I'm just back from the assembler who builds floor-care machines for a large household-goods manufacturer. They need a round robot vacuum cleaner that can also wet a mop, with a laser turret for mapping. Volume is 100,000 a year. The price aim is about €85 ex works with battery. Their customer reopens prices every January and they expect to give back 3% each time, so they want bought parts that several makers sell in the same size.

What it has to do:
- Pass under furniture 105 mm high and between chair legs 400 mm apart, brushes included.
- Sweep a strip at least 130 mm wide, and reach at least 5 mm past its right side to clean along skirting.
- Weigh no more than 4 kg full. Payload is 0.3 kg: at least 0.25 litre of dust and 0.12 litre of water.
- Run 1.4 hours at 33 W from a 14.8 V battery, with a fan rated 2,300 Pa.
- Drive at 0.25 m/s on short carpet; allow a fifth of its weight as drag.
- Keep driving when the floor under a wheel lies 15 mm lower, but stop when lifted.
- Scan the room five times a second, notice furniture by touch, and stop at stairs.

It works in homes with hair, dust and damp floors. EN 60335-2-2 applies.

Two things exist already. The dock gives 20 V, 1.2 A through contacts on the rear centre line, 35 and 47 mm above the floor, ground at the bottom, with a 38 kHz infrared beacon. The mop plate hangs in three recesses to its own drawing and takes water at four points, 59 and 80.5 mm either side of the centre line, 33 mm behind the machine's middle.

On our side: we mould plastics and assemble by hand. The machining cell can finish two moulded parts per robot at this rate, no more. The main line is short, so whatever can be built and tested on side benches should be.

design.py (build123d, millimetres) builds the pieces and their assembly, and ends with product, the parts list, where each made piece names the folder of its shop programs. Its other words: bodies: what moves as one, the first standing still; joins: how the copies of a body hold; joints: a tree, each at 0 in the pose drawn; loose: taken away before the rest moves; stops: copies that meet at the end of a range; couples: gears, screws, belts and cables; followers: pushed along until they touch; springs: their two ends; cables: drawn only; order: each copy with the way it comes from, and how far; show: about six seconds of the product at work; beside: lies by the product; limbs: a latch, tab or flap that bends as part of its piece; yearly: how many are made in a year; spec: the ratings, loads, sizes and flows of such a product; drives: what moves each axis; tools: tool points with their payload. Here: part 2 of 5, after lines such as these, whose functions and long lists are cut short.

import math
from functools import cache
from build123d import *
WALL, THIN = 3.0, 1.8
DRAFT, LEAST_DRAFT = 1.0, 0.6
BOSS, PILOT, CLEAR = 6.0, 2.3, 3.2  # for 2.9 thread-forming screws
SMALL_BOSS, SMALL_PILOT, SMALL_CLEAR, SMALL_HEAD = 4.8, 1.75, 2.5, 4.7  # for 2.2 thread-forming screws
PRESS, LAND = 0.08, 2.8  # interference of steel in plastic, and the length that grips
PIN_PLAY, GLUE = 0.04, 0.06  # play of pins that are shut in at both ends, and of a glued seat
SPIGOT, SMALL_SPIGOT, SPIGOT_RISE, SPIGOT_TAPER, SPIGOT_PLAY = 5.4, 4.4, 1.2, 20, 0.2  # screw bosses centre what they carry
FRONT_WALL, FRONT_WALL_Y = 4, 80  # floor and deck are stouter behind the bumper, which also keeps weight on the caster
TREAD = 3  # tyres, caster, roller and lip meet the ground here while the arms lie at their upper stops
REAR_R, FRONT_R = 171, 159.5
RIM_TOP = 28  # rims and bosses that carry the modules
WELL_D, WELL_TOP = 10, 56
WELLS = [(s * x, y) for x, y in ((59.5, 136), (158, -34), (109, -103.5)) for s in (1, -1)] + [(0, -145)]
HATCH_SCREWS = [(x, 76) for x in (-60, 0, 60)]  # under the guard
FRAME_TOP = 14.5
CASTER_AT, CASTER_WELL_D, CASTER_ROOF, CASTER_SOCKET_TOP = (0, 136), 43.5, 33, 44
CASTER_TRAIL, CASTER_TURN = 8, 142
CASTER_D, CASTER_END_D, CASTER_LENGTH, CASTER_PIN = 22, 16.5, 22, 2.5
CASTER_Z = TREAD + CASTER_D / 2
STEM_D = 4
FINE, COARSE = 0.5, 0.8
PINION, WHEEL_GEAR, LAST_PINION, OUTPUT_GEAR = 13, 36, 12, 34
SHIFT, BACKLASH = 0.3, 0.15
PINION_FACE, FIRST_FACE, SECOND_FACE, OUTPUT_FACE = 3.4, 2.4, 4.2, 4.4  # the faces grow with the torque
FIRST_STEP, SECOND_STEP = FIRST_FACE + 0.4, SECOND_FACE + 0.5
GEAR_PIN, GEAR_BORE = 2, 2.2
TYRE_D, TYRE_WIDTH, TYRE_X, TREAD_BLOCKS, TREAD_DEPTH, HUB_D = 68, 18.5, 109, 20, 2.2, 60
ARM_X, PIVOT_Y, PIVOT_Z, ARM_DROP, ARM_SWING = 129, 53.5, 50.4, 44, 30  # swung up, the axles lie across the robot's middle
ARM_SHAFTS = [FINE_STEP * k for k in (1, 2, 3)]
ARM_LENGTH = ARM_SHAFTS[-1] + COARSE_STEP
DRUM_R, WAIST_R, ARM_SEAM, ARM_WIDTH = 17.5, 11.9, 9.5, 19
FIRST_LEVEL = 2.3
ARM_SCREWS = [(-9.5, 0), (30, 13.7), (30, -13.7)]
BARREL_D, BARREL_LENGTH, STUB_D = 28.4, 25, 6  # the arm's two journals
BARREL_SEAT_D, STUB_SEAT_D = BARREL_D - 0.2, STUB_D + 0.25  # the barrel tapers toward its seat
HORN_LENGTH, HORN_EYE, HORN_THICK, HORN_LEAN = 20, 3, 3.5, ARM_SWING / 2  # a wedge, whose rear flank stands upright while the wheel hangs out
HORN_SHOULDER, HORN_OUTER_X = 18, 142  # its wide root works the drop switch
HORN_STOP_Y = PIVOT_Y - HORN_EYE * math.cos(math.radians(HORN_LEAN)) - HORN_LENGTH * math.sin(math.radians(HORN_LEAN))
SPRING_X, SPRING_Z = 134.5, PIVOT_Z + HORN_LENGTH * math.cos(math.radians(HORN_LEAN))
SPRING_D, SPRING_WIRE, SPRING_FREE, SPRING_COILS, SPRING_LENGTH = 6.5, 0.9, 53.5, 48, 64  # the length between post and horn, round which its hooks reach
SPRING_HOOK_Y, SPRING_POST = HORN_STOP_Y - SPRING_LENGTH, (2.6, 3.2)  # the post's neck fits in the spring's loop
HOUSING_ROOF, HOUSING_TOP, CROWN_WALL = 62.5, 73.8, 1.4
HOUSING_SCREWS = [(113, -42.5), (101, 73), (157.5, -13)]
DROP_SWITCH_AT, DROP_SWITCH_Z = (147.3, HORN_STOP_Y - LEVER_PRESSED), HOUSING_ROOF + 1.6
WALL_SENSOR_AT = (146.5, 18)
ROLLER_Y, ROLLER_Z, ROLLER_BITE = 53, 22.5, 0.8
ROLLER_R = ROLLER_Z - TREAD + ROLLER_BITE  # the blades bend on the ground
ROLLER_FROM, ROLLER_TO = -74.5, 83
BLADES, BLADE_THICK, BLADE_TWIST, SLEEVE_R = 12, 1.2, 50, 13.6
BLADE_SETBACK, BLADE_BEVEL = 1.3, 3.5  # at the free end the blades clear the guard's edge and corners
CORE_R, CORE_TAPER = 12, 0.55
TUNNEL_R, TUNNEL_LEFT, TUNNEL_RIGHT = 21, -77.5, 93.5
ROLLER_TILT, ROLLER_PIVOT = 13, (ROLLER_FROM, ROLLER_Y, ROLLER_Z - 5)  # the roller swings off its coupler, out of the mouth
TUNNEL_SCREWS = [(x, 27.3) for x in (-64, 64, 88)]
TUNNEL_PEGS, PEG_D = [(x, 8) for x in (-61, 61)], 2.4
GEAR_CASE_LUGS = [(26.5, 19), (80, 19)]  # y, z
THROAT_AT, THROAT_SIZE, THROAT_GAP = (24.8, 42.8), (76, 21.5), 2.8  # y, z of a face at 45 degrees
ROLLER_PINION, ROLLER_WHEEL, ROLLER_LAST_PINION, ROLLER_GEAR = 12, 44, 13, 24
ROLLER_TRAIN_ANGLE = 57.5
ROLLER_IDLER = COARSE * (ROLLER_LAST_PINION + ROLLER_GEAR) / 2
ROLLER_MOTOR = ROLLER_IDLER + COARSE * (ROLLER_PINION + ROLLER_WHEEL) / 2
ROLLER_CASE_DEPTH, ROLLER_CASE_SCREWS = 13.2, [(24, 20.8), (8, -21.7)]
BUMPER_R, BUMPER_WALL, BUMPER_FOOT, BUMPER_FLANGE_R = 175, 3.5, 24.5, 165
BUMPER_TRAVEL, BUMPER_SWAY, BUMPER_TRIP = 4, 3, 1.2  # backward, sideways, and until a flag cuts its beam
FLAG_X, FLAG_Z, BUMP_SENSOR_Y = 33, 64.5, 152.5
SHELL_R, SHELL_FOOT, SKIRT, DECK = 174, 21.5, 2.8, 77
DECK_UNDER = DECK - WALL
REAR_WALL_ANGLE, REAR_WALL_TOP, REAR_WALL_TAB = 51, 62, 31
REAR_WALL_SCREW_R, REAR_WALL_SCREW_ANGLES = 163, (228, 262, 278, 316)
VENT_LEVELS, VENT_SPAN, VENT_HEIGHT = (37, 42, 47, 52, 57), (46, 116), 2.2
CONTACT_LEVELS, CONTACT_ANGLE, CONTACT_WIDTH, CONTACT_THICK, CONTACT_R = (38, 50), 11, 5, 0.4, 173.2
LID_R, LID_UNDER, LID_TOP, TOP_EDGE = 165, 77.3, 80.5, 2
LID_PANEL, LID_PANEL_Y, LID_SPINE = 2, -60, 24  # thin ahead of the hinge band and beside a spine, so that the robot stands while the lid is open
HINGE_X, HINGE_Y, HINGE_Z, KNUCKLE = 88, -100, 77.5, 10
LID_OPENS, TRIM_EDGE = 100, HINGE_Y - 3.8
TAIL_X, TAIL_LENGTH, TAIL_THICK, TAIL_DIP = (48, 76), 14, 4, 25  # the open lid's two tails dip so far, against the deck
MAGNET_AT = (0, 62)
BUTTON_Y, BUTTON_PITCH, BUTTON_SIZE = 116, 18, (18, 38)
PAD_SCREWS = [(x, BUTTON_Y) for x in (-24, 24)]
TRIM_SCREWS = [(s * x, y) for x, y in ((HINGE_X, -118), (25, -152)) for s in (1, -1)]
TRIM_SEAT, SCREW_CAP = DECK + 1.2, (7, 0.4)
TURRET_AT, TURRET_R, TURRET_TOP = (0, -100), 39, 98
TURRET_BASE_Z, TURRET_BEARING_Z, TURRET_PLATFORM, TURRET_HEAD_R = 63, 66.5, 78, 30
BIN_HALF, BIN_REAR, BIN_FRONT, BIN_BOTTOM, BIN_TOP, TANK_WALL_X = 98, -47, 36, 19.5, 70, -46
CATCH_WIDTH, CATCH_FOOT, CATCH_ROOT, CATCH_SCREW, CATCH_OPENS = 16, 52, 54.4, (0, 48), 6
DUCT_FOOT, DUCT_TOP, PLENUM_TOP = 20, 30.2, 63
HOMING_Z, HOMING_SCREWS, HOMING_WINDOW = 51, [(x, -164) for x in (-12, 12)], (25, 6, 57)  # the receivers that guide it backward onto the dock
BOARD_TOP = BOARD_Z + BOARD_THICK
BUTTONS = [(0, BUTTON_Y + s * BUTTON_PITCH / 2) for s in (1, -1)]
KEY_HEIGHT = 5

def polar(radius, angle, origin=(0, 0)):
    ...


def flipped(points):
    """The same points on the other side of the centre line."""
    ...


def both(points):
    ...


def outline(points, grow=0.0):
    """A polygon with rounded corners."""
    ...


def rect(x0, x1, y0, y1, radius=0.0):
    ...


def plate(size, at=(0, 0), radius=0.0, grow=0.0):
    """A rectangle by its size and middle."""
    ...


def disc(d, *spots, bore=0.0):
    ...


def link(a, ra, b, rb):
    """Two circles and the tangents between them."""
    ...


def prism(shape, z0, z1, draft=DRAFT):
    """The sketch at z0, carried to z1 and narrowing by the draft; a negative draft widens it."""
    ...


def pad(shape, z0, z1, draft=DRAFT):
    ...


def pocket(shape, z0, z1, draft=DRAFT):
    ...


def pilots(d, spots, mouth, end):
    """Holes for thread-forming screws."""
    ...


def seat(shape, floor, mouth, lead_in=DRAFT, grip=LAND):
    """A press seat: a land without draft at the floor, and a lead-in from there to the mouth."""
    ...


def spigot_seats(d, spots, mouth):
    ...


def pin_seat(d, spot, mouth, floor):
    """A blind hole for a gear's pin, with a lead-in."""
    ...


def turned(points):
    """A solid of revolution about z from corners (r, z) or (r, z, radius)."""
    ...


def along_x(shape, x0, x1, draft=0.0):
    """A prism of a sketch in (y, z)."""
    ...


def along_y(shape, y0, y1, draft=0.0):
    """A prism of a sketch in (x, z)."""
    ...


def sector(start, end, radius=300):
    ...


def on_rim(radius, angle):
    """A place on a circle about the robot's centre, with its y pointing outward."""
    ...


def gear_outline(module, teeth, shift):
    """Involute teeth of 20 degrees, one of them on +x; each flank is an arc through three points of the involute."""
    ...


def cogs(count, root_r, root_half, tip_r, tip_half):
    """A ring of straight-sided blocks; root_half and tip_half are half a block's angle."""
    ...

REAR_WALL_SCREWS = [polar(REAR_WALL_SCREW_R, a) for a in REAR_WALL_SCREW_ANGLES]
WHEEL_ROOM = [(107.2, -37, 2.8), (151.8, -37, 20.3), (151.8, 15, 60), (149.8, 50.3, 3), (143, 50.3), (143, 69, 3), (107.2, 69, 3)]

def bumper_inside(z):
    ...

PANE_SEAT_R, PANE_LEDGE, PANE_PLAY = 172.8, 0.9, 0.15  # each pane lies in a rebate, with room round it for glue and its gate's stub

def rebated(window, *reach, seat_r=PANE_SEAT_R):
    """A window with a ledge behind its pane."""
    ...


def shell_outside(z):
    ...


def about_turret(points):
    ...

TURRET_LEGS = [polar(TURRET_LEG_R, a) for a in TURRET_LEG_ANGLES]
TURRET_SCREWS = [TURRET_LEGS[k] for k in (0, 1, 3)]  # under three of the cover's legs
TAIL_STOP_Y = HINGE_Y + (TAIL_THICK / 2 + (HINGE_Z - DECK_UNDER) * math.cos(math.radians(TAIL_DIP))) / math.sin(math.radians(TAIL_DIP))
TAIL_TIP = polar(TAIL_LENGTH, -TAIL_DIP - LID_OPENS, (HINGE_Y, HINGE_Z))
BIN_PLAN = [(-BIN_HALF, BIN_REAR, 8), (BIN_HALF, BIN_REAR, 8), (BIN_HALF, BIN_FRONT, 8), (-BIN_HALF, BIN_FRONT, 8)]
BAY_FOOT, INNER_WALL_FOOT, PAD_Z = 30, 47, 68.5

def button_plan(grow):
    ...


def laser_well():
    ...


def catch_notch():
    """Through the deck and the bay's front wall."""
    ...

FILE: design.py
@cache
def make_top_shell():
    step, ledge = BUMPER_FLANGE_R - BUMPER_TRAVEL - 0.4, bumper_inside(DECK) - BUMPER_TRAVEL - 1.2
    rear = outline(both([(150, 4), (162, -1.5), (175, -7.5), (190, -190)]))
    with BuildPart() as shell:
        add(turned([(step - 2, DECK_UNDER), (shell_outside(DECK_UNDER) - SKIRT, DECK_UNDER, 1.2), (SHELL_R - SKIRT, SHELL_FOOT), (SHELL_R - 0.6, SHELL_FOOT),
                    (SHELL_R, SHELL_FOOT + 0.8),
                    (shell_outside(DECK), DECK, 3.5), (step - 2, DECK)]).rotate(Axis.Z, 90))
        add(prism(rear, DECK + 1, SHELL_FOOT - 1, LEAST_DRAFT), mode=Mode.INTERSECT)
        pocket(sector(270 - REAR_WALL_ANGLE, 270 + REAR_WALL_ANGLE) - disc(300), REAR_WALL_TOP + 0.3, SHELL_FOOT - 1, -LEAST_DRAFT)
        pad(disc(2 * step), DECK_UNDER, DECK, 0)
        stout = (disc(2 * step - 2) & rect(-180, 180, FRONT_WALL_Y, 180)) + rect(-104, 104, BIN_FRONT + 2, FRONT_WALL_Y + 1)
        pad(stout - rect(-12, 12, BIN_FRONT, CATCH_SCREW[1] + 10), DECK_UNDER, DECK - FRONT_WALL, 0)
        pad(disc(2 * ledge, bore=2 * step - 5) & rect(-180, 180, 6, 180), DECK_UNDER - 2, DECK_UNDER, 0)  # the bumper's flange rides on this

        # wall behind the bumper, open where the sensors look out
        pad(disc(2 * ledge, bore=2 * ledge - 5.2) & rect(-180, 180, 6, 180), DECK_UNDER - 2, INNER_WALL_FOOT, LEAST_DRAFT)
        pocket(rect(-FLAG_X - 6, FLAG_X + 6, 150, 180) + plate((30, 30), (165, WALL_SENSOR_AT[1])), DECK_UNDER - 3.5, INNER_WALL_FOOT - 1, -DRAFT)

        # bin bay, open toward the throat and the duct
        pad(outline(BIN_PLAN, 3.2), DECK_UNDER + 0.5, BAY_FOOT, LEAST_DRAFT)
        pocket(Pos(0, -0.3) * outline(BIN_PLAN, 0.6), DECK + 1, BAY_FOOT - 1, LEAST_DRAFT)
        pocket(rect(-BIN_HALF - 6, BIN_HALF + 6, BIN_FRONT - 12, BIN_FRONT + 6), BAY_FOOT + 25, BAY_FOOT - 1, -DRAFT)
        pocket(rect(-42, 42, BIN_REAR - 6, BIN_REAR + 1), PLENUM_TOP + 1, BAY_FOOT - 1, -DRAFT)
        add(catch_notch(), mode=Mode.SUBTRACT)
        pad(disc(BOSS + 0.4, CATCH_SCREW), DECK_UNDER + 0.5, CATCH_ROOT, LEAST_DRAFT)
        pilots(PILOT, [CATCH_SCREW], CATCH_ROOT, DECK_UNDER)

        # ribs and posts
        for s in (1, -1):
            pad(rect(s * 100, s * 163.6, -52.8, -51) + rect(s * 78, s * 79.8, -150, -49), DECK_UNDER + 0.5, DECK_UNDER - 6, LEAST_DRAFT)
        for x in (-85, -50, 50, 85):
            pad(rect(x - 0.7, x + 0.7, BIN_FRONT + 1.5, 70), DECK_UNDER + 0.5, DECK_UNDER - 2.9, 0)
        pad(disc(BOSS + 0.6, *WELLS), DECK_UNDER + 0.5, WELL_TOP, LEAST_DRAFT)
        pilots(PILOT, WELLS, WELL_TOP, DECK_UNDER)

        # the laser unit goes in from above, onto three hanging seats
        pad(disc(13.4, *about_turret(TURRET_SCREWS)), DECK_UNDER + 0.5, TURRET_BASE_Z - 2, LEAST_DRAFT)
        pad(disc(BOSS, *about_turret(TURRET_SCREWS)), TURRET_BASE_Z - 1.5, TURRET_BASE_Z - 7.8)
        add(laser_well(), mode=Mode.SUBTRACT)
        pilots(PILOT, about_turret(TURRET_SCREWS), TURRET_BASE_Z, TURRET_BASE_Z - 9)

        # hinge pockets, slots for the lid's tails, bosses for the trim, buttons and the lid's magnet
        for s in (1, -1):
            pocket(plate((KNUCKLE + 0.6, 7), (s * HINGE_X, HINGE_Y)), DECK + 1, DECK_UNDER - 1, 0)
            pocket(rect(s * (TAIL_X[0] - 0.5), s * (TAIL_X[1] + 0.5), TAIL_TIP[0] - TAIL_THICK, TAIL_STOP_Y), DECK + 1, DECK_UNDER - 1, 0)
            add(along_x(disc(2.2, (HINGE_Y, HINGE_Z)), s * HINGE_X - 10.3, s * HINGE_X + 10.3), mode=Mode.SUBTRACT)
        pad(disc(SMALL_BOSS, *TRIM_SCREWS), DECK_UNDER + 0.5, DECK - 7.4)
        pilots(SMALL_PILOT, TRIM_SCREWS, DECK, DECK - 6.2)
        pocket(button_plan(0.4), DECK, DECK - FRONT_WALL - 1, LEAST_DRAFT)
        pad(disc(SMALL_BOSS, *PAD_SCREWS), DECK_UNDER + 0.5, PAD_Z + 1.5)
        pilots(SMALL_PILOT, PAD_SCREWS, PAD_Z + 1.5, DECK_UNDER + 1.6)
        pad(disc(13, MAGNET_AT), DECK_UNDER + 0.5, 69.8)
        pocket(disc(9, MAGNET_AT), DECK + 1, 74.6, 0)
        pocket(disc(6.1, MAGNET_AT), DECK, 71.5, 0)
    return shell.part


def vent_plan():
    bars = [rect(s * VENT_SPAN[0], s * VENT_SPAN[1], z - VENT_HEIGHT / 2, z + VENT_HEIGHT / 2, 1) for s in (1, -1) for z in VENT_LEVELS]
    return Sketch([face for bar in bars for face in bar.faces()]) - plate((2, 80), (sum(VENT_SPAN) / 2, 40)) - plate((2, 80), (-sum(VENT_SPAN) / 2, 40))


REAR_WALL_INSIDE = [(REAR_R + 0.65, REAR_WALL_TOP), (REAR_R + 0.2, SHELL_FOOT)]
CONTACT_HALF = CONTACT_R * math.sin(math.radians(CONTACT_ANGLE))


HOMING_SEAT_R = REAR_R + 1.5


def homing_window(grow, reach=180):
    return along_y(plate(HOMING_WINDOW[:2], (0, HOMING_WINDOW[2]), 2 + grow, grow), -reach, -170)


@cache
def make_homing_pane():
    """Infrared pane over the charging strips."""
    ring = prism(disc(2 * shell_outside(HOMING_WINDOW[2]), bore=2 * HOMING_SEAT_R), SHELL_FOOT, REAR_WALL_TOP, 0)
    with BuildPart() as pane:
        add(homing_window(-PANE_PLAY) & ring)
    return pane.part


@cache
def make_rear_wall():
    with BuildPart() as wall:
        add(turned([(SHELL_R - 0.6, SHELL_FOOT), (SHELL_R, SHELL_FOOT + 0.8), (shell_outside(REAR_WALL_TOP), REAR_WALL_TOP), *REAR_WALL_INSIDE]))
        add(prism(sector(270.1 - REAR_WALL_ANGLE, 269.9 + REAR_WALL_ANGLE), SHELL_FOOT, REAR_WALL_TOP + 1, LEAST_DRAFT), mode=Mode.INTERSECT)
        for angle in REAR_WALL_SCREW_ANGLES:
            add(on_rim(REAR_WALL_SCREW_R, angle) * prism(outline([(-4, -4.2, 3), (4, -4.2, 3), (5, 9.3), (-5, 9.3)]), REAR_WALL_TAB, REAR_WALL_TAB + WALL, 3))
        pocket(disc(CLEAR, *REAR_WALL_SCREWS), REAR_WALL_TAB - 1, REAR_WALL_TAB + 4, -DRAFT)
        add(along_y(vent_plan(), -180, -120) - prism(disc(2 * REAR_R), 20, 70, 0), mode=Mode.SUBTRACT)
        add(rebated(homing_window, seat_r=HOMING_SEAT_R), mode=Mode.SUBTRACT)
        for z in CONTACT_LEVELS:  # seats of the charging strips, and slots for their solder tabs
            add(along_y(plate((2 * CONTACT_HALF + 2, CONTACT_WIDTH + 0.4), (0, z)), -180, -160) - prism(disc(2 * CONTACT_R), 20, 70, 0), mode=Mode.SUBTRACT)
            add(along_y(plate((2.6, CONTACT_WIDTH + 0.4), (CONTACT_HALF - 0.3, z)) + plate((2.6, CONTACT_WIDTH + 0.4), (0.3 - CONTACT_HALF, z)), -180, -160),
                mode=Mode.SUBTRACT)
    return wall.part


CONTACT_BEND_R, CONTACT_TAB = 0.8, 5


@cache
def make_charging_strip():
    """Curved to the rear wall, with a tab bent inward at each end."""
    corner_r = CONTACT_R - CONTACT_BEND_R
    corner = polar(corner_r, 270 + CONTACT_ANGLE - 0.3)
    out = 270 + CONTACT_ANGLE - 0.3
    with BuildPart() as strip:
        with BuildSketch(Plane.XY.offset(-CONTACT_WIDTH / 2)):
            with BuildLine():
                ends = []
                for r in (CONTACT_BEND_R, CONTACT_BEND_R + CONTACT_THICK):
                    bend = [polar(r, out + a, corner) for a in (0, 45, 90)]
                    tip = polar(CONTACT_TAB, out + 180, bend[2])
                    ThreePointArc(flipped(bend)[-1], (0, -corner_r - r), bend[0])
                    for points in ([*bend, tip], flipped([*bend, tip])[::-1]):
                        ThreePointArc(*points[:3])
                        Line(*points[2:])
                    ends.append(tip)
                Line(*ends)
                Line(*flipped(ends))
            make_face()
        extrude(amount=CONTACT_WIDTH)
    return strip.part


def top_plate(bottom):
    return turned([(0, bottom), (LID_R, bottom), (LID_R - 0.1, LID_TOP, TOP_EDGE), (0, LID_TOP)]).rotate(Axis.Z, 0 if bottom == DECK else 270)


def hinge_fingers(grow):
    """Where the trim reaches forward over the hinge pins."""
    return [plate((6, 9), (s * HINGE_X + k * (KNUCKLE / 2 + 3.3), HINGE_Y - 1.4), 0, grow) for s in (1, -1) for k in (1, -1)]


def pin_groove(s, start, end):
    return along_x(link((HINGE_Y, HINGE_Z), 1.15, (HINGE_Y, HINGE_Z - 2), 1.2), s * (HINGE_X + start), s * (HINGE_X + end))


def tail_room(s):
    return prism(rect(s * TAIL_X[0], s * TAIL_X[1], HINGE_Y - 20, HINGE_Y + 20), LID_TOP, HINGE_Z - 20, LEAST_DRAFT)


@cache
def make_lid():
    tail = link((HINGE_Y, HINGE_Z), TAIL_THICK / 2, TAIL_TIP, TAIL_THICK / 2) + outline([(HINGE_Y, HINGE_Z + 1), (HINGE_Y - 1, HINGE_Z - 1.7), (HINGE_Y + 12, HINGE_Z)])
    with BuildPart() as lid:
        add(top_plate(LID_UNDER))
        panel = (disc(2 * LID_R - 9) & rect(-180, 180, LID_PANEL_Y, 180)) - plate((LID_SPINE, 2 * MAGNET_AT[1] + LID_SPINE), radius=8)
        pocket(panel - disc(2 * TURRET_R + 34, TURRET_AT) - button_plan(3) - rect(-23, 23, LID_R - 10, 180, 3), LID_UNDER, LID_TOP - LID_PANEL, 30)
        pocket(rect(-180, 180, -180, HINGE_Y + 0.2) + disc(2 * TURRET_R + 16, TURRET_AT) + button_plan(0.6), DECK, LID_TOP + 1, 0)
        for finger in hinge_fingers(0.3):
            pocket(finger + Pos(0, 1) * finger, DECK, LID_TOP + 1, 0)
        for s in (1, -1):
            add(pin_groove(s, 6, 28), mode=Mode.SUBTRACT)  # the pin's way in
            add(along_x(disc(4.9, (HINGE_Y, HINGE_Z)), s * HINGE_X - KNUCKLE / 2, s * HINGE_X + KNUCKLE / 2))
            add(along_x(disc(GEAR_BORE, (HINGE_Y, HINGE_Z)), s * HINGE_X - 6, s * HINGE_X + 6), mode=Mode.SUBTRACT)
            add(along_x(tail, -100, 100) & tail_room(s))
        pocket(rect(-20, 20, LID_R - 7, LID_R + 1, 3), DECK, LID_UNDER + 1, 0)  # for a fingertip
        pad(disc(8.4, MAGNET_AT), LID_TOP - 1, 74.9, LEAST_DRAFT)
        pocket(disc(6.1, MAGNET_AT), 74, 77.9, 0)
    return lid.part


@cache
def make_rear_trim():
    """Covers the laser unit, carries the turret's cover and shuts the hinge pins in."""
    with BuildPart() as trim:
        add(top_plate(DECK))
        pocket(rect(-180, 180, TRIM_EDGE, 180), DECK, LID_TOP, -DRAFT)
        for finger in hinge_fingers(0):
            pad(finger, DECK, LID_TOP)
        for s in (1, -1):
            add(pin_groove(s, -10.3, 10.3), mode=Mode.SUBTRACT)
        pad(disc(2 * TURRET_R + 13, TURRET_AT), DECK, LID_TOP)  # collar round the turret
        pocket(disc(2 * TURRET_HEAD_R + 3, TURRET_AT), LID_TOP, DECK)
        pocket(disc(SCREW_CAP[0] + 0.2, *TRIM_SCREWS), LID_TOP, LID_TOP - SCREW_CAP[1], 0)
        pocket(disc(SMALL_HEAD, *TRIM_SCREWS), LID_TOP, TRIM_SEAT, 0)
        pocket(disc(SMALL_CLEAR + 0.1, *TRIM_SCREWS, *about_turret(TURRET_LEGS)), LID_TOP, DECK)
    return trim.part


@cache
def make_button_pad():
    """Two keys, each on a springy arm from one of the screwed ears."""
    with BuildPart() as keys:
        for (x, y), s in zip(BUTTONS, (1, -1)):
            half = rect(-20, 20, BUTTON_Y + s * 0.6, BUTTON_Y + s * 30)
            pad(button_plan(0) & half, PAD_Z, LID_TOP - 0.3)
            pocket(button_plan(-1.5) & rect(-20, 20, BUTTON_Y + s * 2.1, BUTTON_Y + s * 30), PAD_Z, LID_TOP - 1.9)
            pad(disc(3, (x, y)), LID_TOP - 1.5, BOARD_TOP + KEY_HEIGHT, LEAST_DRAFT)
            pad(rect(s * 8, s * 25.5, y - s * 3, y) + rect(s * 22.5, s * 25.5, BUTTON_Y, y), PAD_Z, PAD_Z + 1.2, 0)
            pad(rect(-25.5, 25.5, BUTTON_Y + 21, BUTTON_Y + 24) + rect(s * 27, s * 30, BUTTON_Y - 1, BUTTON_Y + 24)
                + rect(s * 20, s * 30, BUTTON_Y + 21, BUTTON_Y + 24), PAD_Z, PAD_Z + 1.5, 0)
        pad(disc(8, *PAD_SCREWS), PAD_Z, PAD_Z + 1.5, 0)
        pocket(disc(SMALL_CLEAR, *PAD_SCREWS), PAD_Z - 1, PAD_Z + 2, 0)
    return keys.part


# ---------------------------------------------------------------- gears

def spur(module, teeth, z0, z1):
    """Pinions carry a positive shift, their wheels the same negative one."""
    pad(gear_outline(module, teeth, SHIFT if teeth < 17 else -SHIFT), z0, z1, 0)


def web(bore, d, z0, z1):
    """Cores a gear's face out between hub and rim."""
    pocket(disc(d, bore=bore), z0, z1, 2)


@cache
def make_motor_pinion():
    with BuildPart() as pinion:
        spur(FINE, PINION, 0, PINION_FACE)
        pocket(disc(2 - PRESS), -1, 5, 0)
    return pinion.part


@cache
def make_first_gear():
    with BuildPart() as gear:
        spur(FINE, WHEEL_GEAR, 0, FIRST_FACE)
        spur(FINE, PINION, FIRST_FACE, FIRST_STEP + SECOND_FACE)
        web(5.4, 13.6, 0, 0.9)
        pocket(disc(GEAR_BORE), -1, 9, 0)
    return gear.part


@cache
def make_second_gear():
    with BuildPart() as gear:
        spur(FINE, WHEEL_GEAR, 0, SECOND_FACE)
        spur(COARSE, LAST_PINION, SECOND_FACE, SECOND_STEP + OUTPUT_FACE + 0.1)
        web(5.4, 13.6, 0, 2.2)
        pocket(disc(GEAR_BORE), -1, 10, 0)
    return gear.part


AXLE_STEPS = [(7, 1.2), (6, 11.5), (4.95, 19.8), (4, OUTPUT_FACE)]  # head, knurl in the hub, journal, knurl in the gear: diameter and length


@cache
def make_output_gear():
    with BuildPart() as gear:
        spur(COARSE, OUTPUT_GEAR, 0, OUTPUT_FACE)
        web(9, 20, OUTPUT_FACE, 2.2)
        pocket(disc(AXLE_STEPS[3][0] - PRESS), -1, 6, 0)
    return gear.part


# ---------------------------------------------------------------- wheel modules

AXLE = (ARM_LENGTH, 0)
ARM_LEVELS = [FIRST_LEVEL + rise for rise in (0, FIRST_STEP, 2 * FIRST_STEP, 2 * FIRST_STEP + SECOND_STEP)]
ARM_WALL = 1.7
BUSH_LEVELS = (-7, ARM_LEVELS[3] - 5.2)
MOTOR_370 = (24.4, 30.8, 2, 8, 6.4, 8.5, 2.5)  # can diameter and length, shaft and its length, boss, screws from the middle, thread
MOTOR_SCREW_SEAT = 2.3  # a screw M2.5 x 5 enters 2.7 of the 3 that the motors allow
HOUSING_INNER_X, HOUSING_OUTER_X = WHEEL_ROOM[0][0], WHEEL_ROOM[4][0]


def arm_plan(grow):
    waist = (ARM_SHAFTS[0], 0)
    motor_end, drum_end = link((0, 0), BARREL_D / 2 + 0.2 + grow, waist, WAIST_R + 0.1 + grow), link((33, 0), WAIST_R - 0.3 + grow, AXLE, DRUM_R + grow)
    return motor_end + rect(waist[0], 38, -WAIST_R - grow, WAIST_R + grow) + drum_end


def arm_lugs():
    return [link((x, y), 2.7, (x, y * 0.75), 2.9) for x, y in ARM_SCREWS[1:]]


def gear_case(side):
    """The swinging arm: it holds the motor in its barrel and the gears on their pins."""
    with BuildPart() as case:
        pad(arm_plan(0) + arm_lugs(), ARM_SEAM, 0)
        pad(disc(BARREL_D), 0, -BARREL_LENGTH, LEAST_DRAFT)
        pad(disc(13, AXLE), 0.5, BUSH_LEVELS[0])

        # the horn, with the spring's eye and a root that reaches over the cover
        turn, eye_face = Rot(0, 0, -side * (90 + ARM_DROP - HORN_LEAN)), SPRING_X - ARM_X + HORN_THICK / 2
        flank = lambda r: (r, HORN_EYE + (HORN_LENGTH - r) * math.tan(math.radians(HORN_LEAN)))
        corners = [flank(11), (*flank(HORN_LENGTH + 2.9), 2)]
        horn = turn * outline([*corners, *[(r, -w, *radius) for r, w, *radius in reversed(corners)]])
        pad(horn, ARM_SEAM, eye_face - HORN_THICK, LEAST_DRAFT)
        pad(horn - disc(BARREL_D + 1.2), ARM_SEAM, HORN_OUTER_X - ARM_X, LEAST_DRAFT)
        pocket(turn * rect(HORN_SHOULDER, 30, -10, 10), ARM_WIDTH, eye_face, LEAST_DRAFT)
        pocket(turn * disc(2.6, (HORN_LENGTH, 0)), 0, ARM_SEAM, 0)

        pocket(arm_plan(-ARM_WALL), ARM_SEAM, 2)
        pocket(disc(MOTOR_370[0] + 0.15), 0, -BARREL_LENGTH - 1, -LEAST_DRAFT)

        # bosses for pins, bushes and screws
        for x, level, foot in zip(ARM_SHAFTS, ARM_LEVELS, ARM_PIN_FEET):
            pad(disc(4.8, (x, 0)), 1, level - 0.1, LEAST_DRAFT)
            pin_seat(GEAR_PIN, (x, 0), level - 0.1, foot)
        pad(disc(13.2, AXLE), 1, BUSH_LEVELS[1] + 5, LEAST_DRAFT)
        seat(disc(9 - PRESS, AXLE), BUSH_LEVELS[0] + 5, BUSH_LEVELS[0])  # sintered bushes 5 x 9 x 5
        seat(disc(9 - PRESS, AXLE), BUSH_LEVELS[1], BUSH_LEVELS[1] + 5)
        pocket(disc(7.6, AXLE), BUSH_LEVELS[1], BUSH_LEVELS[0] + 5)
        pad(link(ARM_SCREWS[0], SMALL_BOSS / 2 + 0.1, (-11.8, 0), 2), 1, ARM_SEAM, LEAST_DRAFT)
        pilots(SMALL_PILOT, ARM_SCREWS, ARM_SEAM, 2)
        pad(disc(5.2, (0, MOTOR_370[5]), (0, -MOTOR_370[5])), 1, MOTOR_SCREW_SEAT, 0)
        pocket(disc(MOTOR_370[4] + 0.1) + disc(2.8, (0, MOTOR_370[5]), (0, -MOTOR_370[5])), -1, 3, 0)
    return case.part


@cache
def make_right_gear_case():
    return gear_case(1)


@cache
def make_left_gear_case():
    return gear_case(-1)


@cache
def make_gear_cover():
    """Closes either arm; its raised end is the drum round the axle."""
    top = ARM_SEAM + THIN
    drum = lambda grow: link((ARM_SHAFTS[1], 0), 8.7 + grow, AXLE, DRUM_R - 0.1 + grow)
    with BuildPart() as cover:
        pad(arm_plan(0) + arm_lugs(), ARM_SEAM, top, 0)
        pad(drum(0), top - 0.5, ARM_WIDTH)
        fillet(cover.faces().sort_by(Axis.Z)[-1].edges(), 1)
        pad(disc(9.5), top - 0.5, HOUSING_OUTER_X - ARM_X - 0.5, 0)
        pad(disc(STUB_D), top, HOUSING_OUTER_X - ARM_X + 2.8, 0)
        pocket(disc(3), ARM_SEAM - 1, HOUSING_OUTER_X - ARM_X + 1.2)
        pocket(drum(-1.6), ARM_SEAM, ARM_WIDTH - 1.6)
        # seats for the far ends of the pins
        mouths = (ARM_SEAM, ARM_LEVELS[2] + SECOND_FACE + 0.2, ARM_WIDTH - 1.75)
        for x, mouth in zip(ARM_SHAFTS[1:], mouths[1:]):
            pad(disc(4.4, (x, 0)), ARM_WIDTH - 1, mouth, LEAST_DRAFT)
        pad(disc(4.4, (ARM_SHAFTS[0], 0)), top - 0.5, top + 1.8, 0)
        for x, mouth, foot, length in zip(ARM_SHAFTS, mouths, ARM_PIN_FEET, ARM_PINS):
            pin_seat(GEAR_PIN, (x, 0), mouth, foot + length + 0.15)
        pocket(disc(SMALL_CLEAR, *ARM_SCREWS), ARM_SEAM - 1, top + 1, 0)
    return cover.part


ARM_PINS, ARM_PIN_FEET = (12, 16, 16), (0, 0.8, 2.2)
HUB_FACE = 0.8  # how far the hub's face lies inside the tyre's edge


@cache
def make_axle():
    """Headed, with two knurls."""
    with BuildPart() as axle:
        z = 0
        for d, length in AXLE_STEPS:
            pad(disc(d), z, z + length, 0)
            z += length
        fillet(axle.edges().group_by(Axis.Z)[0], 0.5)
        chamfer(axle.edges().group_by(Axis.Z)[-1], 0.3)
    return axle.part


def hub_skin():
    return turned([(0, 0.4), (8, 0.4), (HUB_D / 2 - 0.3, HUB_FACE), (HUB_D / 2, TYRE_WIDTH), (0, TYRE_WIDTH)])


@cache
def make_hub():
    boss_top = AXLE_STEPS[0][1] + AXLE_STEPS[1][1] + 0.1
    with BuildPart() as hub:
        add(hub_skin())
        pocket(disc(HUB_D - 4.4), TYRE_WIDTH, 2.8)
        pad(disc(11), 2, boss_top)
        for k in range(6):
            pad(Rot(0, 0, 60 * k) * rect(4.5, HUB_D / 2 - 1.6, -0.7, 0.7), 2, 9, LEAST_DRAFT)
        pocket(disc(AXLE_STEPS[1][0] - PRESS), -1, 15, 0)
        pocket(disc(AXLE_STEPS[1][0] + 0.4), boss_top, 7)
        pocket(disc(AXLE_STEPS[0][0] + 0.6), -1, AXLE_STEPS[0][1] + 0.1, 0)
    return hub.part


@cache
def make_tyre():
    """Two rows of blocks, half a pitch apart."""
    middle, root = TYRE_WIDTH / 2, TYRE_D / 2 - TREAD_DEPTH
    half = 0.27 * 360 / TREAD_BLOCKS
    with BuildPart() as tyre:
        for row, edge in enumerate((0, TYRE_WIDTH)):
            pad(Rot(0, 0, row * 180 / TREAD_BLOCKS) * cogs(TREAD_BLOCKS, root, half + 0.6, TYRE_D / 2, half - 0.6), middle, edge, 1.5)
        add(hub_skin(), mode=Mode.SUBTRACT)
        pocket(disc(HUB_D - 2), -1, 2, 0)
    return tyre.part


LEDGE_Y, DRUM_FRONT_Y = -25, 45.6
DRIVING_AXLE = polar(ARM_LENGTH, 180 + ARM_DROP - ARM_SWING, (PIVOT_Y, PIVOT_Z))


def housing_forks():
    """Slots for the arm's two journals; the chassis' saddles close them."""
    slot = lambda d: link((PIVOT_Y, PIVOT_Z), d / 2, (PIVOT_Y, PIVOT_Z - 25), d / 2 + 0.3)
    return [along_x(slot(BARREL_SEAT_D), 103, 110), along_x(slot(STUB_SEAT_D), 141, 146.2)]

def horn_window():
    """In the roof, where the arm's hub and horn stand through."""
    return prism(rect(SPRING_X - HORN_THICK / 2 - 0.3, HORN_OUTER_X + 0.4, PIVOT_Y - 12.5, PIVOT_Y + 11.5), HOUSING_ROOF - 4, HOUSING_ROOF + 4, 0)


def horn_stop(foot):
    return prism(rect(ARM_X + 0.7, ARM_X + ARM_SEAM, HORN_STOP_Y - 8, HORN_STOP_Y), foot, HOUSING_ROOF + 2.9, 0)


def hook_window():
    """Under the lip of the spring's post."""
    back = SPRING_HOOK_Y - SPRING_POST[1]
    return prism(rect(SPRING_X - SPRING_POST[0] / 2, SPRING_X + SPRING_POST[0] / 2, back - 2, back), HOUSING_ROOF - 4, SPRING_Z + 1.4, 0)


@cache
def make_right_wheel_housing():
    """Hood over the wheel and its arm. A rib under the roof takes the robot's weight off the drum; a nose stops the horn when the wheel hangs out."""
    step = ARM_X - 0.3
    low = [(HOUSING_INNER_X, LEDGE_Y), (151.8, LEDGE_Y, 4), WHEEL_ROOM[2], (150.1, DRUM_FRONT_Y, 2), (HOUSING_OUTER_X, DRUM_FRONT_Y), *WHEEL_ROOM[5:]]
    high = [WHEEL_ROOM[0], (step, -37, 2.8), (step, 67, 2.8), (HOUSING_INNER_X, 67, 2.8)]
    crown = lambda grow: along_x(outline([(-37.5, 20), (-37.5, HOUSING_TOP - THIN, 26), (57, HOUSING_TOP - THIN, 14), (79, 48), (79, 20)], grow), 100, 135)
    hub_room = link((PIVOT_Y, PIVOT_Z), BARREL_D / 2 + 0.8, polar(ARM_SHAFTS[0], 180 + ARM_DROP - ARM_SWING, (PIVOT_Y, PIVOT_Z)), WAIST_R + 0.7)
    with BuildPart() as housing:
        pad(outline(low, THIN), RIM_TOP, HOUSING_ROOF, LEAST_DRAFT)
        add(prism(outline(high, THIN - 0.02), RIM_TOP, HOUSING_TOP + 1, LEAST_DRAFT) & crown(THIN))
        # ledges behind and ahead of the drum
        pad(outline(WHEEL_ROOM, THIN + 0.3) & rect(120, 160, -45, LEDGE_Y + 2) + rect(144, 160, 42, 60), RIM_TOP, RIM_TOP + WALL, 0)
        pad(outline(low, THIN + 1.4) & rect(step + THIN, 160, -45, 40), RIM_TOP, RIM_TOP + 6, LEAST_DRAFT)  # stiffens the foot beside the outer screw
        for spot, root, radius in zip(HOUSING_SCREWS, ((113, -37), (108.5, 68), (144, -13)), (5, 3.6, 13.5)):
            pad(link(spot, 4.2, root, radius), RIM_TOP, RIM_TOP + WALL, 0)
        pad(link(HOUSING_SCREWS[1], 4.1, (116, 70), 5.4), RIM_TOP, RIM_TOP + WALL, 0)  # the front ear takes the spring's pull
        add(along_x(outline([(69.5, RIM_TOP + 1), (75.4, RIM_TOP + 1), (75.2, RIM_TOP + 4), (69.5, RIM_TOP + 18)]), 108.6, 110.4)
            & prism(rect(108.5, 110.5, 60, 90), RIM_TOP, 50, LEAST_DRAFT))
        pocket(outline(low), RIM_TOP, HOUSING_ROOF - THIN, LEAST_DRAFT)
        add(prism(outline(high, -0.02), RIM_TOP, HOUSING_TOP, LEAST_DRAFT) & Pos(0, 0, THIN - CROWN_WALL) * crown(0), mode=Mode.SUBTRACT)
        pocket(disc(CLEAR, *HOUSING_SCREWS), RIM_TOP - 1, RIM_TOP + 4, 0)
        spigot_seats(SPIGOT, HOUSING_SCREWS, RIM_TOP)
        pocket(disc(7, HOUSING_SCREWS[2]), RIM_TOP + WALL, RIM_TOP + 7, -DRAFT)
        add(housing_forks(), mode=Mode.SUBTRACT)

        # the arm's two stops, and the arch over its hub
        pad(rect(step + 1, 152.3, DRIVING_AXLE[0] - 1.1, DRIVING_AXLE[0] + 1.1), HOUSING_ROOF - 1, DRIVING_AXLE[1] + DRUM_R)
        pad(rect(step + 0.6, SPRING_X, PIVOT_Y - 12.4, PIVOT_Y + 11.4), HOUSING_ROOF - 0.5, HOUSING_ROOF + 4)
        add(horn_window(), mode=Mode.SUBTRACT)
        add(horn_stop(HOUSING_ROOF))
        add(along_x(hub_room, step - 2, ARM_X + ARM_SEAM + THIN + 0.5), mode=Mode.SUBTRACT)

        # post for the spring: a stout foot, a neck and a lip
        back, half = SPRING_HOOK_Y - SPRING_POST[1], SPRING_POST[0] / 2
        pad(rect(step + 1, SPRING_X + 3.6, back - 3.5, SPRING_HOOK_Y + 0.1), HOUSING_ROOF - 0.5, SPRING_Z - 1.2, LEAST_DRAFT)
        pad(rect(SPRING_X - 1, SPRING_X + 1, back + 1, SPRING_HOOK_Y + 8), HOUSING_ROOF - 0.5, SPRING_Z - 4, LEAST_DRAFT)
        pad(rect(SPRING_X - half, SPRING_X + half, back - 1.6, SPRING_HOOK_Y), SPRING_Z - 1.5, SPRING_Z + 3, 0)
        add(hook_window(), mode=Mode.SUBTRACT)

        # pegs for the drop switch and the wall sensor
        pegs = [(DROP_SWITCH_AT[0] + x, DROP_SWITCH_AT[1]) for x in (-3.25, 3.25)]
        pad(plate((8.8, 2.6), DROP_SWITCH_AT), HOUSING_ROOF - 0.5, DROP_SWITCH_Z, 0)
        pad(disc(2 - GLUE, *pegs), DROP_SWITCH_Z, DROP_SWITCH_Z + 4, 0)
        pad(disc(2 - GLUE, *[(WALL_SENSOR_AT[0], WALL_SENSOR_AT[1] + y) for y in (-7, 7)]), HOUSING_ROOF - 0.5, HOUSING_ROOF + 4, 0)
    return housing.part


@cache
def make_left_wheel_housing():
    with BuildPart() as housing:
        add(mirror(make_right_wheel_housing(), Plane.YZ, mode=Mode.PRIVATE))
    return housing.part


@cache
def make_wheel_spring():
    """Tension spring with hooks."""
    with BuildPart() as spring:
        pad(disc(SPRING_D, bore=SPRING_D - 2 * SPRING_WIRE), 0, SPRING_LENGTH, 0)
    return spring.part


# ---------------------------------------------------------------- caster

FORK_R, FORK_FOOT, FORK_RIM, FORK_ROOF = 20.6, TREAD + 6.5, CASTER_ROOF - 3, TREAD + CASTER_D + 1.4
FORK_GAP = CASTER_LENGTH / 2 + 0.4


@cache
def make_caster_fork():
    slot = lambda grow: rect(CASTER_TRAIL - CASTER_D / 2 - 0.9 - grow, 30, -FORK_GAP - grow, FORK_GAP + grow, 2 + grow)
    with BuildPart() as fork:
        add(turned([(0, FORK_FOOT), (FORK_R - 0.4, FORK_FOOT, 13), (FORK_R, FORK_RIM), (0, FORK_RIM)]))
        add(turned([(0, FORK_FOOT + 2), (FORK_R - 2.4, FORK_FOOT + 2, 11), (FORK_R - 2, FORK_RIM), (0, FORK_RIM)]) - prism(slot(2.6), 0, FORK_ROOF + 2),
            mode=Mode.SUBTRACT)
        add(prism(slot(0), FORK_ROOF, 0, -LEAST_DRAFT), mode=Mode.SUBTRACT)
        pad(disc(8.6), FORK_ROOF + 1, CASTER_ROOF - 0.1)
        pocket(disc(STEM_D - PRESS), 20, CASTER_ROOF + 1, 0)
        add(along_y(disc(CASTER_PIN - PRESS, (CASTER_TRAIL, CASTER_Z)), -22, 22), mode=Mode.SUBTRACT)
    return fork.part


@cache
def make_caster_roller():
    half = CASTER_LENGTH / 2
    with BuildPart() as roller:
        with BuildSketch(Plane.XZ):
            with BuildLine():
                ThreePointArc((CASTER_END_D / 2, -half), (CASTER_D / 2, 0), (CASTER_END_D / 2, half))
                Polyline((CASTER_END_D / 2, half), (0, half), (0, -half), (CASTER_END_D / 2, -half))
            make_face()
        revolve(axis=Axis.Z)
        for s in (1, -1):
            pocket(disc(CASTER_END_D - 1.8, bore=5.6), s * half, s * 1.2, LEAST_DRAFT)
            pocket(disc(CASTER_PIN + 0.4), s * half, 0, LEAST_DRAFT)
    return roller.part


CLIP_GROOVE = (3.2, 0.65)
STEM_LENGTH, STEM_GROOVE = CASTER_SOCKET_TOP - FORK_ROOF + 2.4, CASTER_SOCKET_TOP - FORK_ROOF + 0.1


@cache
def make_caster_stem():
    """Headed, with a knurl for the fork and a groove for an E-clip DIN 6799 3.2."""
    with BuildPart() as stem:
        pad(disc(6.5), -1.2, 0, 0)
        fillet(stem.edges().group_by(Axis.Z)[0], 0.4)
        pad(disc(STEM_D), 0, STEM_LENGTH, 0)
        chamfer(stem.edges().group_by(Axis.Z)[-1], 0.3)
        pocket(disc(6, bore=CLIP_GROOVE[0]), STEM_GROOVE, STEM_GROOVE + CLIP_GROOVE[1], 0)
    return stem.part


# ---------------------------------------------------------------- roller, tunnel and roller drive

ROLLER_LENGTH = ROLLER_TO - ROLLER_FROM
ROLLER_FLANGE, ROLLER_FLANGE_D, END_CAP_X, END_CAP_WIDTH, END_CAP_R = 1.6, 31, ROLLER_TO + 1, 7, 7
BLADE_END = ROLLER_LENGTH - BLADE_SETBACK
BLADE_MIDDLE = (ROLLER_FLANGE + BLADE_END) / 2
END_SPACER = (3.1, 4.5, 2)
END_BEARING_Z = ROLLER_TO + END_SPACER[2] - END_CAP_X  # in the cap
THROAT_TOP, RAMP_FOOT_Y = 46.5, ROLLER_Y - TUNNEL_R - 0.1


def core_socket(grow):
    return disc(2 * (CORE_R - 2.4 + grow)) & plate((2 * (CORE_R - 3.9 + grow), 30))


def core_skin():
    return prism(disc(2 * CORE_R), ROLLER_FLANGE, ROLLER_LENGTH, CORE_TAPER)


@cache
def make_roller_core():
    """Open at the driven end, where two flats take the coupler; at the other a screw clamps the bearing's inner ring on a spacer."""
    with BuildPart() as core:
        add(core_skin())
        pad(disc(ROLLER_FLANGE_D), ROLLER_FLANGE, 0, 0)
        pocket(core_socket(0), 0, ROLLER_LENGTH - WALL, CORE_TAPER)
        pocket(core_socket(0.5), 0, 0.6, 40)
        pad(disc(6.6), ROLLER_LENGTH - 1, ROLLER_LENGTH - 10.5)
        pilots(PILOT, [(0, 0)], ROLLER_LENGTH, ROLLER_LENGTH - 8.8)
    return core.part


@cache
def make_roller_blades():
    """A sleeve with chevron blades that meet at mid-length."""
    half = BLADE_END - BLADE_MIDDLE
    root, tip = (math.degrees(w / 2 / r) for w, r in ((BLADE_THICK + 0.6, SLEEVE_R), (BLADE_THICK, ROLLER_R)))
    with BuildPart() as blades:
        add(Solid.extrude_linear_with_rotation(cogs(BLADES, SLEEVE_R, root, ROLLER_R, tip).face(), (0, 0, 0), (0, 0, half),
                                               -BLADE_TWIST).moved(Pos(0, 0, BLADE_MIDDLE)))
        mirror(about=Plane.XY.offset(BLADE_MIDDLE))
        add(turned([(ROLLER_R + 1, BLADE_END - BLADE_BEVEL - 1), (ROLLER_R + 1, BLADE_END + 1), (ROLLER_R - BLADE_BEVEL - 1, BLADE_END + 1)]), mode=Mode.SUBTRACT)
        add(core_skin(), mode=Mode.SUBTRACT)
    return blades.part


@cache
def make_roller_end_cap():
    """Holds the ball bearing 683 of the roller's free end; its shoulder lies between bearing and core, so that it can't come off."""
    with BuildPart() as cap:
        pad(disc(2 * END_CAP_R) + rect(-END_CAP_R + 0.4, END_CAP_R - 0.4, -12.4, 0, 1), 0, END_CAP_WIDTH, LEAST_DRAFT)
        pocket(rect(-4.8, 4.8, -10.6, -6, 1), END_CAP_WIDTH, 1.8)
        seat(disc(7 - PRESS), END_BEARING_Z, END_CAP_WIDTH, 3)
        pocket(disc(5.9), -1, END_CAP_WIDTH, 0)
    return cap.part


def throat_plane(lift=0.0):
    return Plane((0, *THROAT_AT), x_dir=(1, 0, 0), z_dir=(0, -1, 1)).offset(lift)


def throat_duct(wall=0.0):
    """From the roller's chamber up to the throat's mouth; its floor is a ramp that leaves the blades' circle at 45 degrees."""
    mouth = plate((THROAT_SIZE[0], THROAT_SIZE[1] / math.sqrt(2)), (0, THROAT_AT[0]), 0, wall)
    under_ramp = throat_plane().location * prism(rect(-60, 60, -THROAT_SIZE[1] / 2 - wall, -80), -60, 60, 0)
    return prism(mouth, THROAT_AT[1] + 9, FRAME_TOP, LEAST_DRAFT) - under_ramp


def arch(r):
    return link((ROLLER_Y, ROLLER_Z), r, (ROLLER_Y, ROLLER_Z - 60), r + 0.8) & rect(0, 100, FRAME_TOP, 100)


def coupler_notch():
    return along_x(arch(10.4), TUNNEL_LEFT - 2, TUNNEL_LEFT + 7)


@cache
def make_tunnel():
    """Hood over the roller, with the throat that leads to the bin; the latches have a room of their own under its ramp."""
    slope = THROAT_AT[1] - THROAT_AT[0]

    def ends(x0, x1, y0=0.0, y1=100.0):
        return prism(rect(x0, x1, y0, y1), FRAME_TOP, 60, LEAST_DRAFT)

    def throat(grow):
        profile = outline([(4, 5), (4.3, 4.3 + slope), (THROAT_TOP - slope, THROAT_TOP, 3), (ROLLER_Y - 2, THROAT_TOP, 3), (ROLLER_Y + 6, 36),
                           (ROLLER_Y + 6, 5)], grow)
        return along_x(profile, -60, 60) & ends(-46 - grow, 46 + grow)

    with BuildPart() as tunnel:
        add(along_x(arch(TUNNEL_R + 2), -80, 100) & ends(TUNNEL_LEFT + 0.1, ROLLER_TO + 4.2))
        add(along_x(arch(END_CAP_R + 2.1), 80, 100) & ends(80, TUNNEL_RIGHT))
        add(throat(0))
        add(along_x(outline([(25, 25 + slope), (35.5, 35.5 + slope), (35.7, 25 + slope)]), -60, 60) & ends(-46, 46))  # carries the seal's upper edge
        pad(rect(-58, 58, 3.7, 34, 3), FRAME_TOP, 21.9)
        for x, y in TUNNEL_PEGS:
            pad(link((x, y), 2.6, (math.copysign(56.5, x), y), 2.6), FRAME_TOP, FRAME_TOP + 2.4)
        pocket(disc(PEG_D + 0.3, *TUNNEL_PEGS), FRAME_TOP, FRAME_TOP + 3, 0)
        pad(disc(SMALL_BOSS, *TUNNEL_SCREWS, *HATCH_SCREWS), FRAME_TOP, FRAME_TOP + 7)
        for x, y in TUNNEL_SCREWS:
            pad(link((x, y), 1.7, (min(x, 85.2), 31), 1.7), FRAME_TOP, FRAME_TOP + 6)
        for y, z in GEAR_CASE_LUGS:
            pad(rect(TUNNEL_LEFT, TUNNEL_LEFT + 7, y - 2.4, y + 2.4), FRAME_TOP, z + 2.4, LEAST_DRAFT)
            pad(rect(TUNNEL_LEFT + 0.3, TUNNEL_LEFT + 2.3, *sorted((y, (y + ROLLER_Y) / 2))), FRAME_TOP, z + 2)
        add(along_x(arch(TUNNEL_R), -80, 100) & ends(TUNNEL_LEFT + 2, ROLLER_TO + 2.4), mode=Mode.SUBTRACT)
        add(along_x(arch(END_CAP_R + 0.1), 80, 100) & ends(80, END_CAP_X + END_CAP_WIDTH + 0.5), mode=Mode.SUBTRACT)
        add(coupler_notch(), mode=Mode.SUBTRACT)
        add(throat(-2) & ends(-60, 60, RAMP_FOOT_Y), mode=Mode.SUBTRACT)
        add((throat(-2) & ends(-60, 60, 0, RAMP_FOOT_Y - 2)) - throat_duct(2), mode=Mode.SUBTRACT)
        add(prism(rect(-56, 56, 5.9, RAMP_FOOT_Y - 2.1), FRAME_TOP, 20) - throat_duct(2), mode=Mode.SUBTRACT)
        add(throat_duct(), mode=Mode.SUBTRACT)
        pilots(SMALL_PILOT, [*TUNNEL_SCREWS, *HATCH_SCREWS], FRAME_TOP, FRAME_TOP + 5.6)
        add(along_x(disc(SMALL_PILOT, *GEAR_CASE_LUGS), TUNNEL_LEFT - 1, TUNNEL_LEFT + 5.6), mode=Mode.SUBTRACT)
    return tunnel.part


def foam_frame(opening, radius, thickness):
    """As wide as it is thick."""
    with BuildPart() as frame:
        pad(plate(opening, (0, 0), radius + thickness, thickness + 0.1) - plate(opening, (0, 0), radius), 0, thickness, 0)
    return frame.part


THROAT_SEAL = (THROAT_SIZE, 1, 4)


@cache
def make_throat_seal():
    """Foam frame between the throat and the bin."""
    return foam_frame(*THROAT_SEAL)


# the gear case's own frame has x from the roller to the motor and z outward
MOTOR_385 = (27.7, 37.8, 2.3, 12, 10, 8, 2.5, 2, 5)
ROLLER_CASE_PLANE = Plane((TUNNEL_LEFT, ROLLER_Y, ROLLER_Z), x_dir=(0, *polar(1, ROLLER_TRAIN_ANGLE)), z_dir=(-1, 0, 0))
ROLLER_CASE_EARS = [tuple(ROLLER_CASE_PLANE.to_local_coords(Vector(TUNNEL_LEFT, y, z)))[:2] for y, z in GEAR_CASE_LUGS]
ROLLER_BEARING_Z, ROLLER_GEAR_Z, ROLLER_WHEEL_Z = 0.8, 5.8, 9.7
IDLER_PIN, IDLER_PIN_FOOT = (2.5, 12), 2.2


def roller_case_plan(grow):
    return disc(2 * (12.4 + grow)) + disc(2 * (20.4 + grow), (ROLLER_IDLER, 0)) + disc(2 * (13.4 + grow), (ROLLER_MOTOR, 0))


def roller_case_lugs():
    return [link((x, y), 2.7, (ROLLER_IDLER + 0.85 * (x - ROLLER_IDLER), 0.85 * y), 2.9) for x, y in ROLLER_CASE_SCREWS]


@cache
def make_roller_gear_case():
    with BuildPart() as case:
        pad(roller_case_plan(0) + roller_case_lugs(), 0, ROLLER_CASE_DEPTH, LEAST_DRAFT)
        for ear in ROLLER_CASE_EARS:
            pad(link(ear, 3.2, (6, 0), 6), 0, 2, 0)
        pocket(roller_case_plan(-1.6), ROLLER_CASE_DEPTH, 2, LEAST_DRAFT)
        pad(disc(16.6), 1, ROLLER_GEAR_Z - 0.2)
        pad(disc(5.4, (ROLLER_IDLER, 0)), 1, ROLLER_GEAR_Z - 0.2)
        seat(disc(13 - PRESS), ROLLER_BEARING_Z, ROLLER_GEAR_Z, 4)  # ball bearing 686
        pocket(disc(10.8), ROLLER_BEARING_Z + 0.1, -1, 5)
        pad(disc(5.2, (ROLLER_MOTOR, MOTOR_385[5]), (ROLLER_MOTOR, -MOTOR_385[5])), 1, MOTOR_SCREW_SEAT, 0)
        pocket(disc(MOTOR_385[4] + 0.1, (ROLLER_MOTOR, 0)) + disc(2.8, (ROLLER_MOTOR, MOTOR_385[5]), (ROLLER_MOTOR, -MOTOR_385[5])), -1, 3, 0)
        pin_seat(IDLER_PIN[0], (ROLLER_IDLER, 0), ROLLER_GEAR_Z - 0.2, IDLER_PIN_FOOT)
        pilots(SMALL_PILOT, ROLLER_CASE_SCREWS, ROLLER_CASE_DEPTH, 1.5)
        pocket(disc(SMALL_CLEAR, *ROLLER_CASE_EARS), -1, 3, 0)
    return case.part


@cache
def make_roller_gear_cover():
    with BuildPart() as cover:
        pad(roller_case_plan(-0.1) + roller_case_lugs(), 0, THIN, 0)
        pocket(disc(SMALL_CLEAR, *ROLLER_CASE_SCREWS), -1, 3, 0)
        pin_seat(IDLER_PIN[0], (ROLLER_IDLER, 0), 0, IDLER_PIN_FOOT + IDLER_PIN[1] - ROLLER_CASE_DEPTH + 0.15)
    return cover.part


@cache
def make_roller_pinion():
    with BuildPart() as pinion:
        spur(COARSE, ROLLER_PINION, 0, 5.5)
        pocket(disc(MOTOR_385[2] - PRESS), -1, 7, 0)
    return pinion.part


@cache
def make_roller_idler():
    top = ROLLER_CASE_DEPTH - 0.3
    with BuildPart() as gear:
        spur(COARSE, ROLLER_LAST_PINION, ROLLER_GEAR_Z - 0.1, ROLLER_WHEEL_Z)
        spur(COARSE, ROLLER_WHEEL, ROLLER_WHEEL_Z, top)
        web(7, 28, top, top - 1.4)
        pocket(disc(2.7), 0, 15, 0)
    return gear.part


GEAR_TIP, COUPLER_SEAT, COUPLER_LAND, COUPLER_TIP = -2, -3.8, -6, -11


def coupler_end(grow):
    return disc(5.6 + 2 * grow) & rect(-4, 2.1 + grow, -4, 4)


@cache
def make_roller_gear():
    """With the shaft that runs through the bearing; a flat on its end drives the coupler."""
    top = ROLLER_WHEEL_Z - 0.3
    with BuildPart() as gear:
        spur(COARSE, ROLLER_GEAR, ROLLER_GEAR_Z + 0.2, top)
        pad(disc(8), ROLLER_GEAR_Z + 0.5, ROLLER_GEAR_Z, 0)
        pad(disc(5.96), ROLLER_GEAR_Z, ROLLER_BEARING_Z + 0.2, 0)
        pad(coupler_end(0), ROLLER_BEARING_Z + 0.2, GEAR_TIP, 0)
        pilots(SMALL_PILOT, [(0, 0)], GEAR_TIP, GEAR_TIP + 6)
        pocket(disc(3), top, ROLLER_GEAR_Z - 0.4, 2)
    return gear.part


@cache
def make_roller_coupler():
    """Two long flats drive the core. The round sides centre it and then taper, so that the roller swings on and off between the flats.
    The screw clamps the bearing's inner ring."""
    with BuildPart() as coupler:
        pad(core_socket(-0.15), -0.4, COUPLER_TIP, LEAST_DRAFT)
        add(prism(plate((30, 30)), COUPLER_LAND, COUPLER_TIP, 0) - prism(disc(2 * (CORE_R - 2.5)), COUPLER_LAND, COUPLER_TIP, ROLLER_TILT + 3), mode=Mode.SUBTRACT)
        pad(disc(8.2), -0.5, ROLLER_BEARING_Z, 3)
        pocket(coupler_end(0.05), ROLLER_BEARING_Z, GEAR_TIP - 0.2, 0)
        pocket(core_socket(-2.8), COUPLER_TIP, COUPLER_SEAT)
        pocket(disc(SMALL_CLEAR), COUPLER_SEAT, 0, 0)
    return coupler.part


# ---------------------------------------------------------------- guard and latches

POCKET_FLOOR = 13
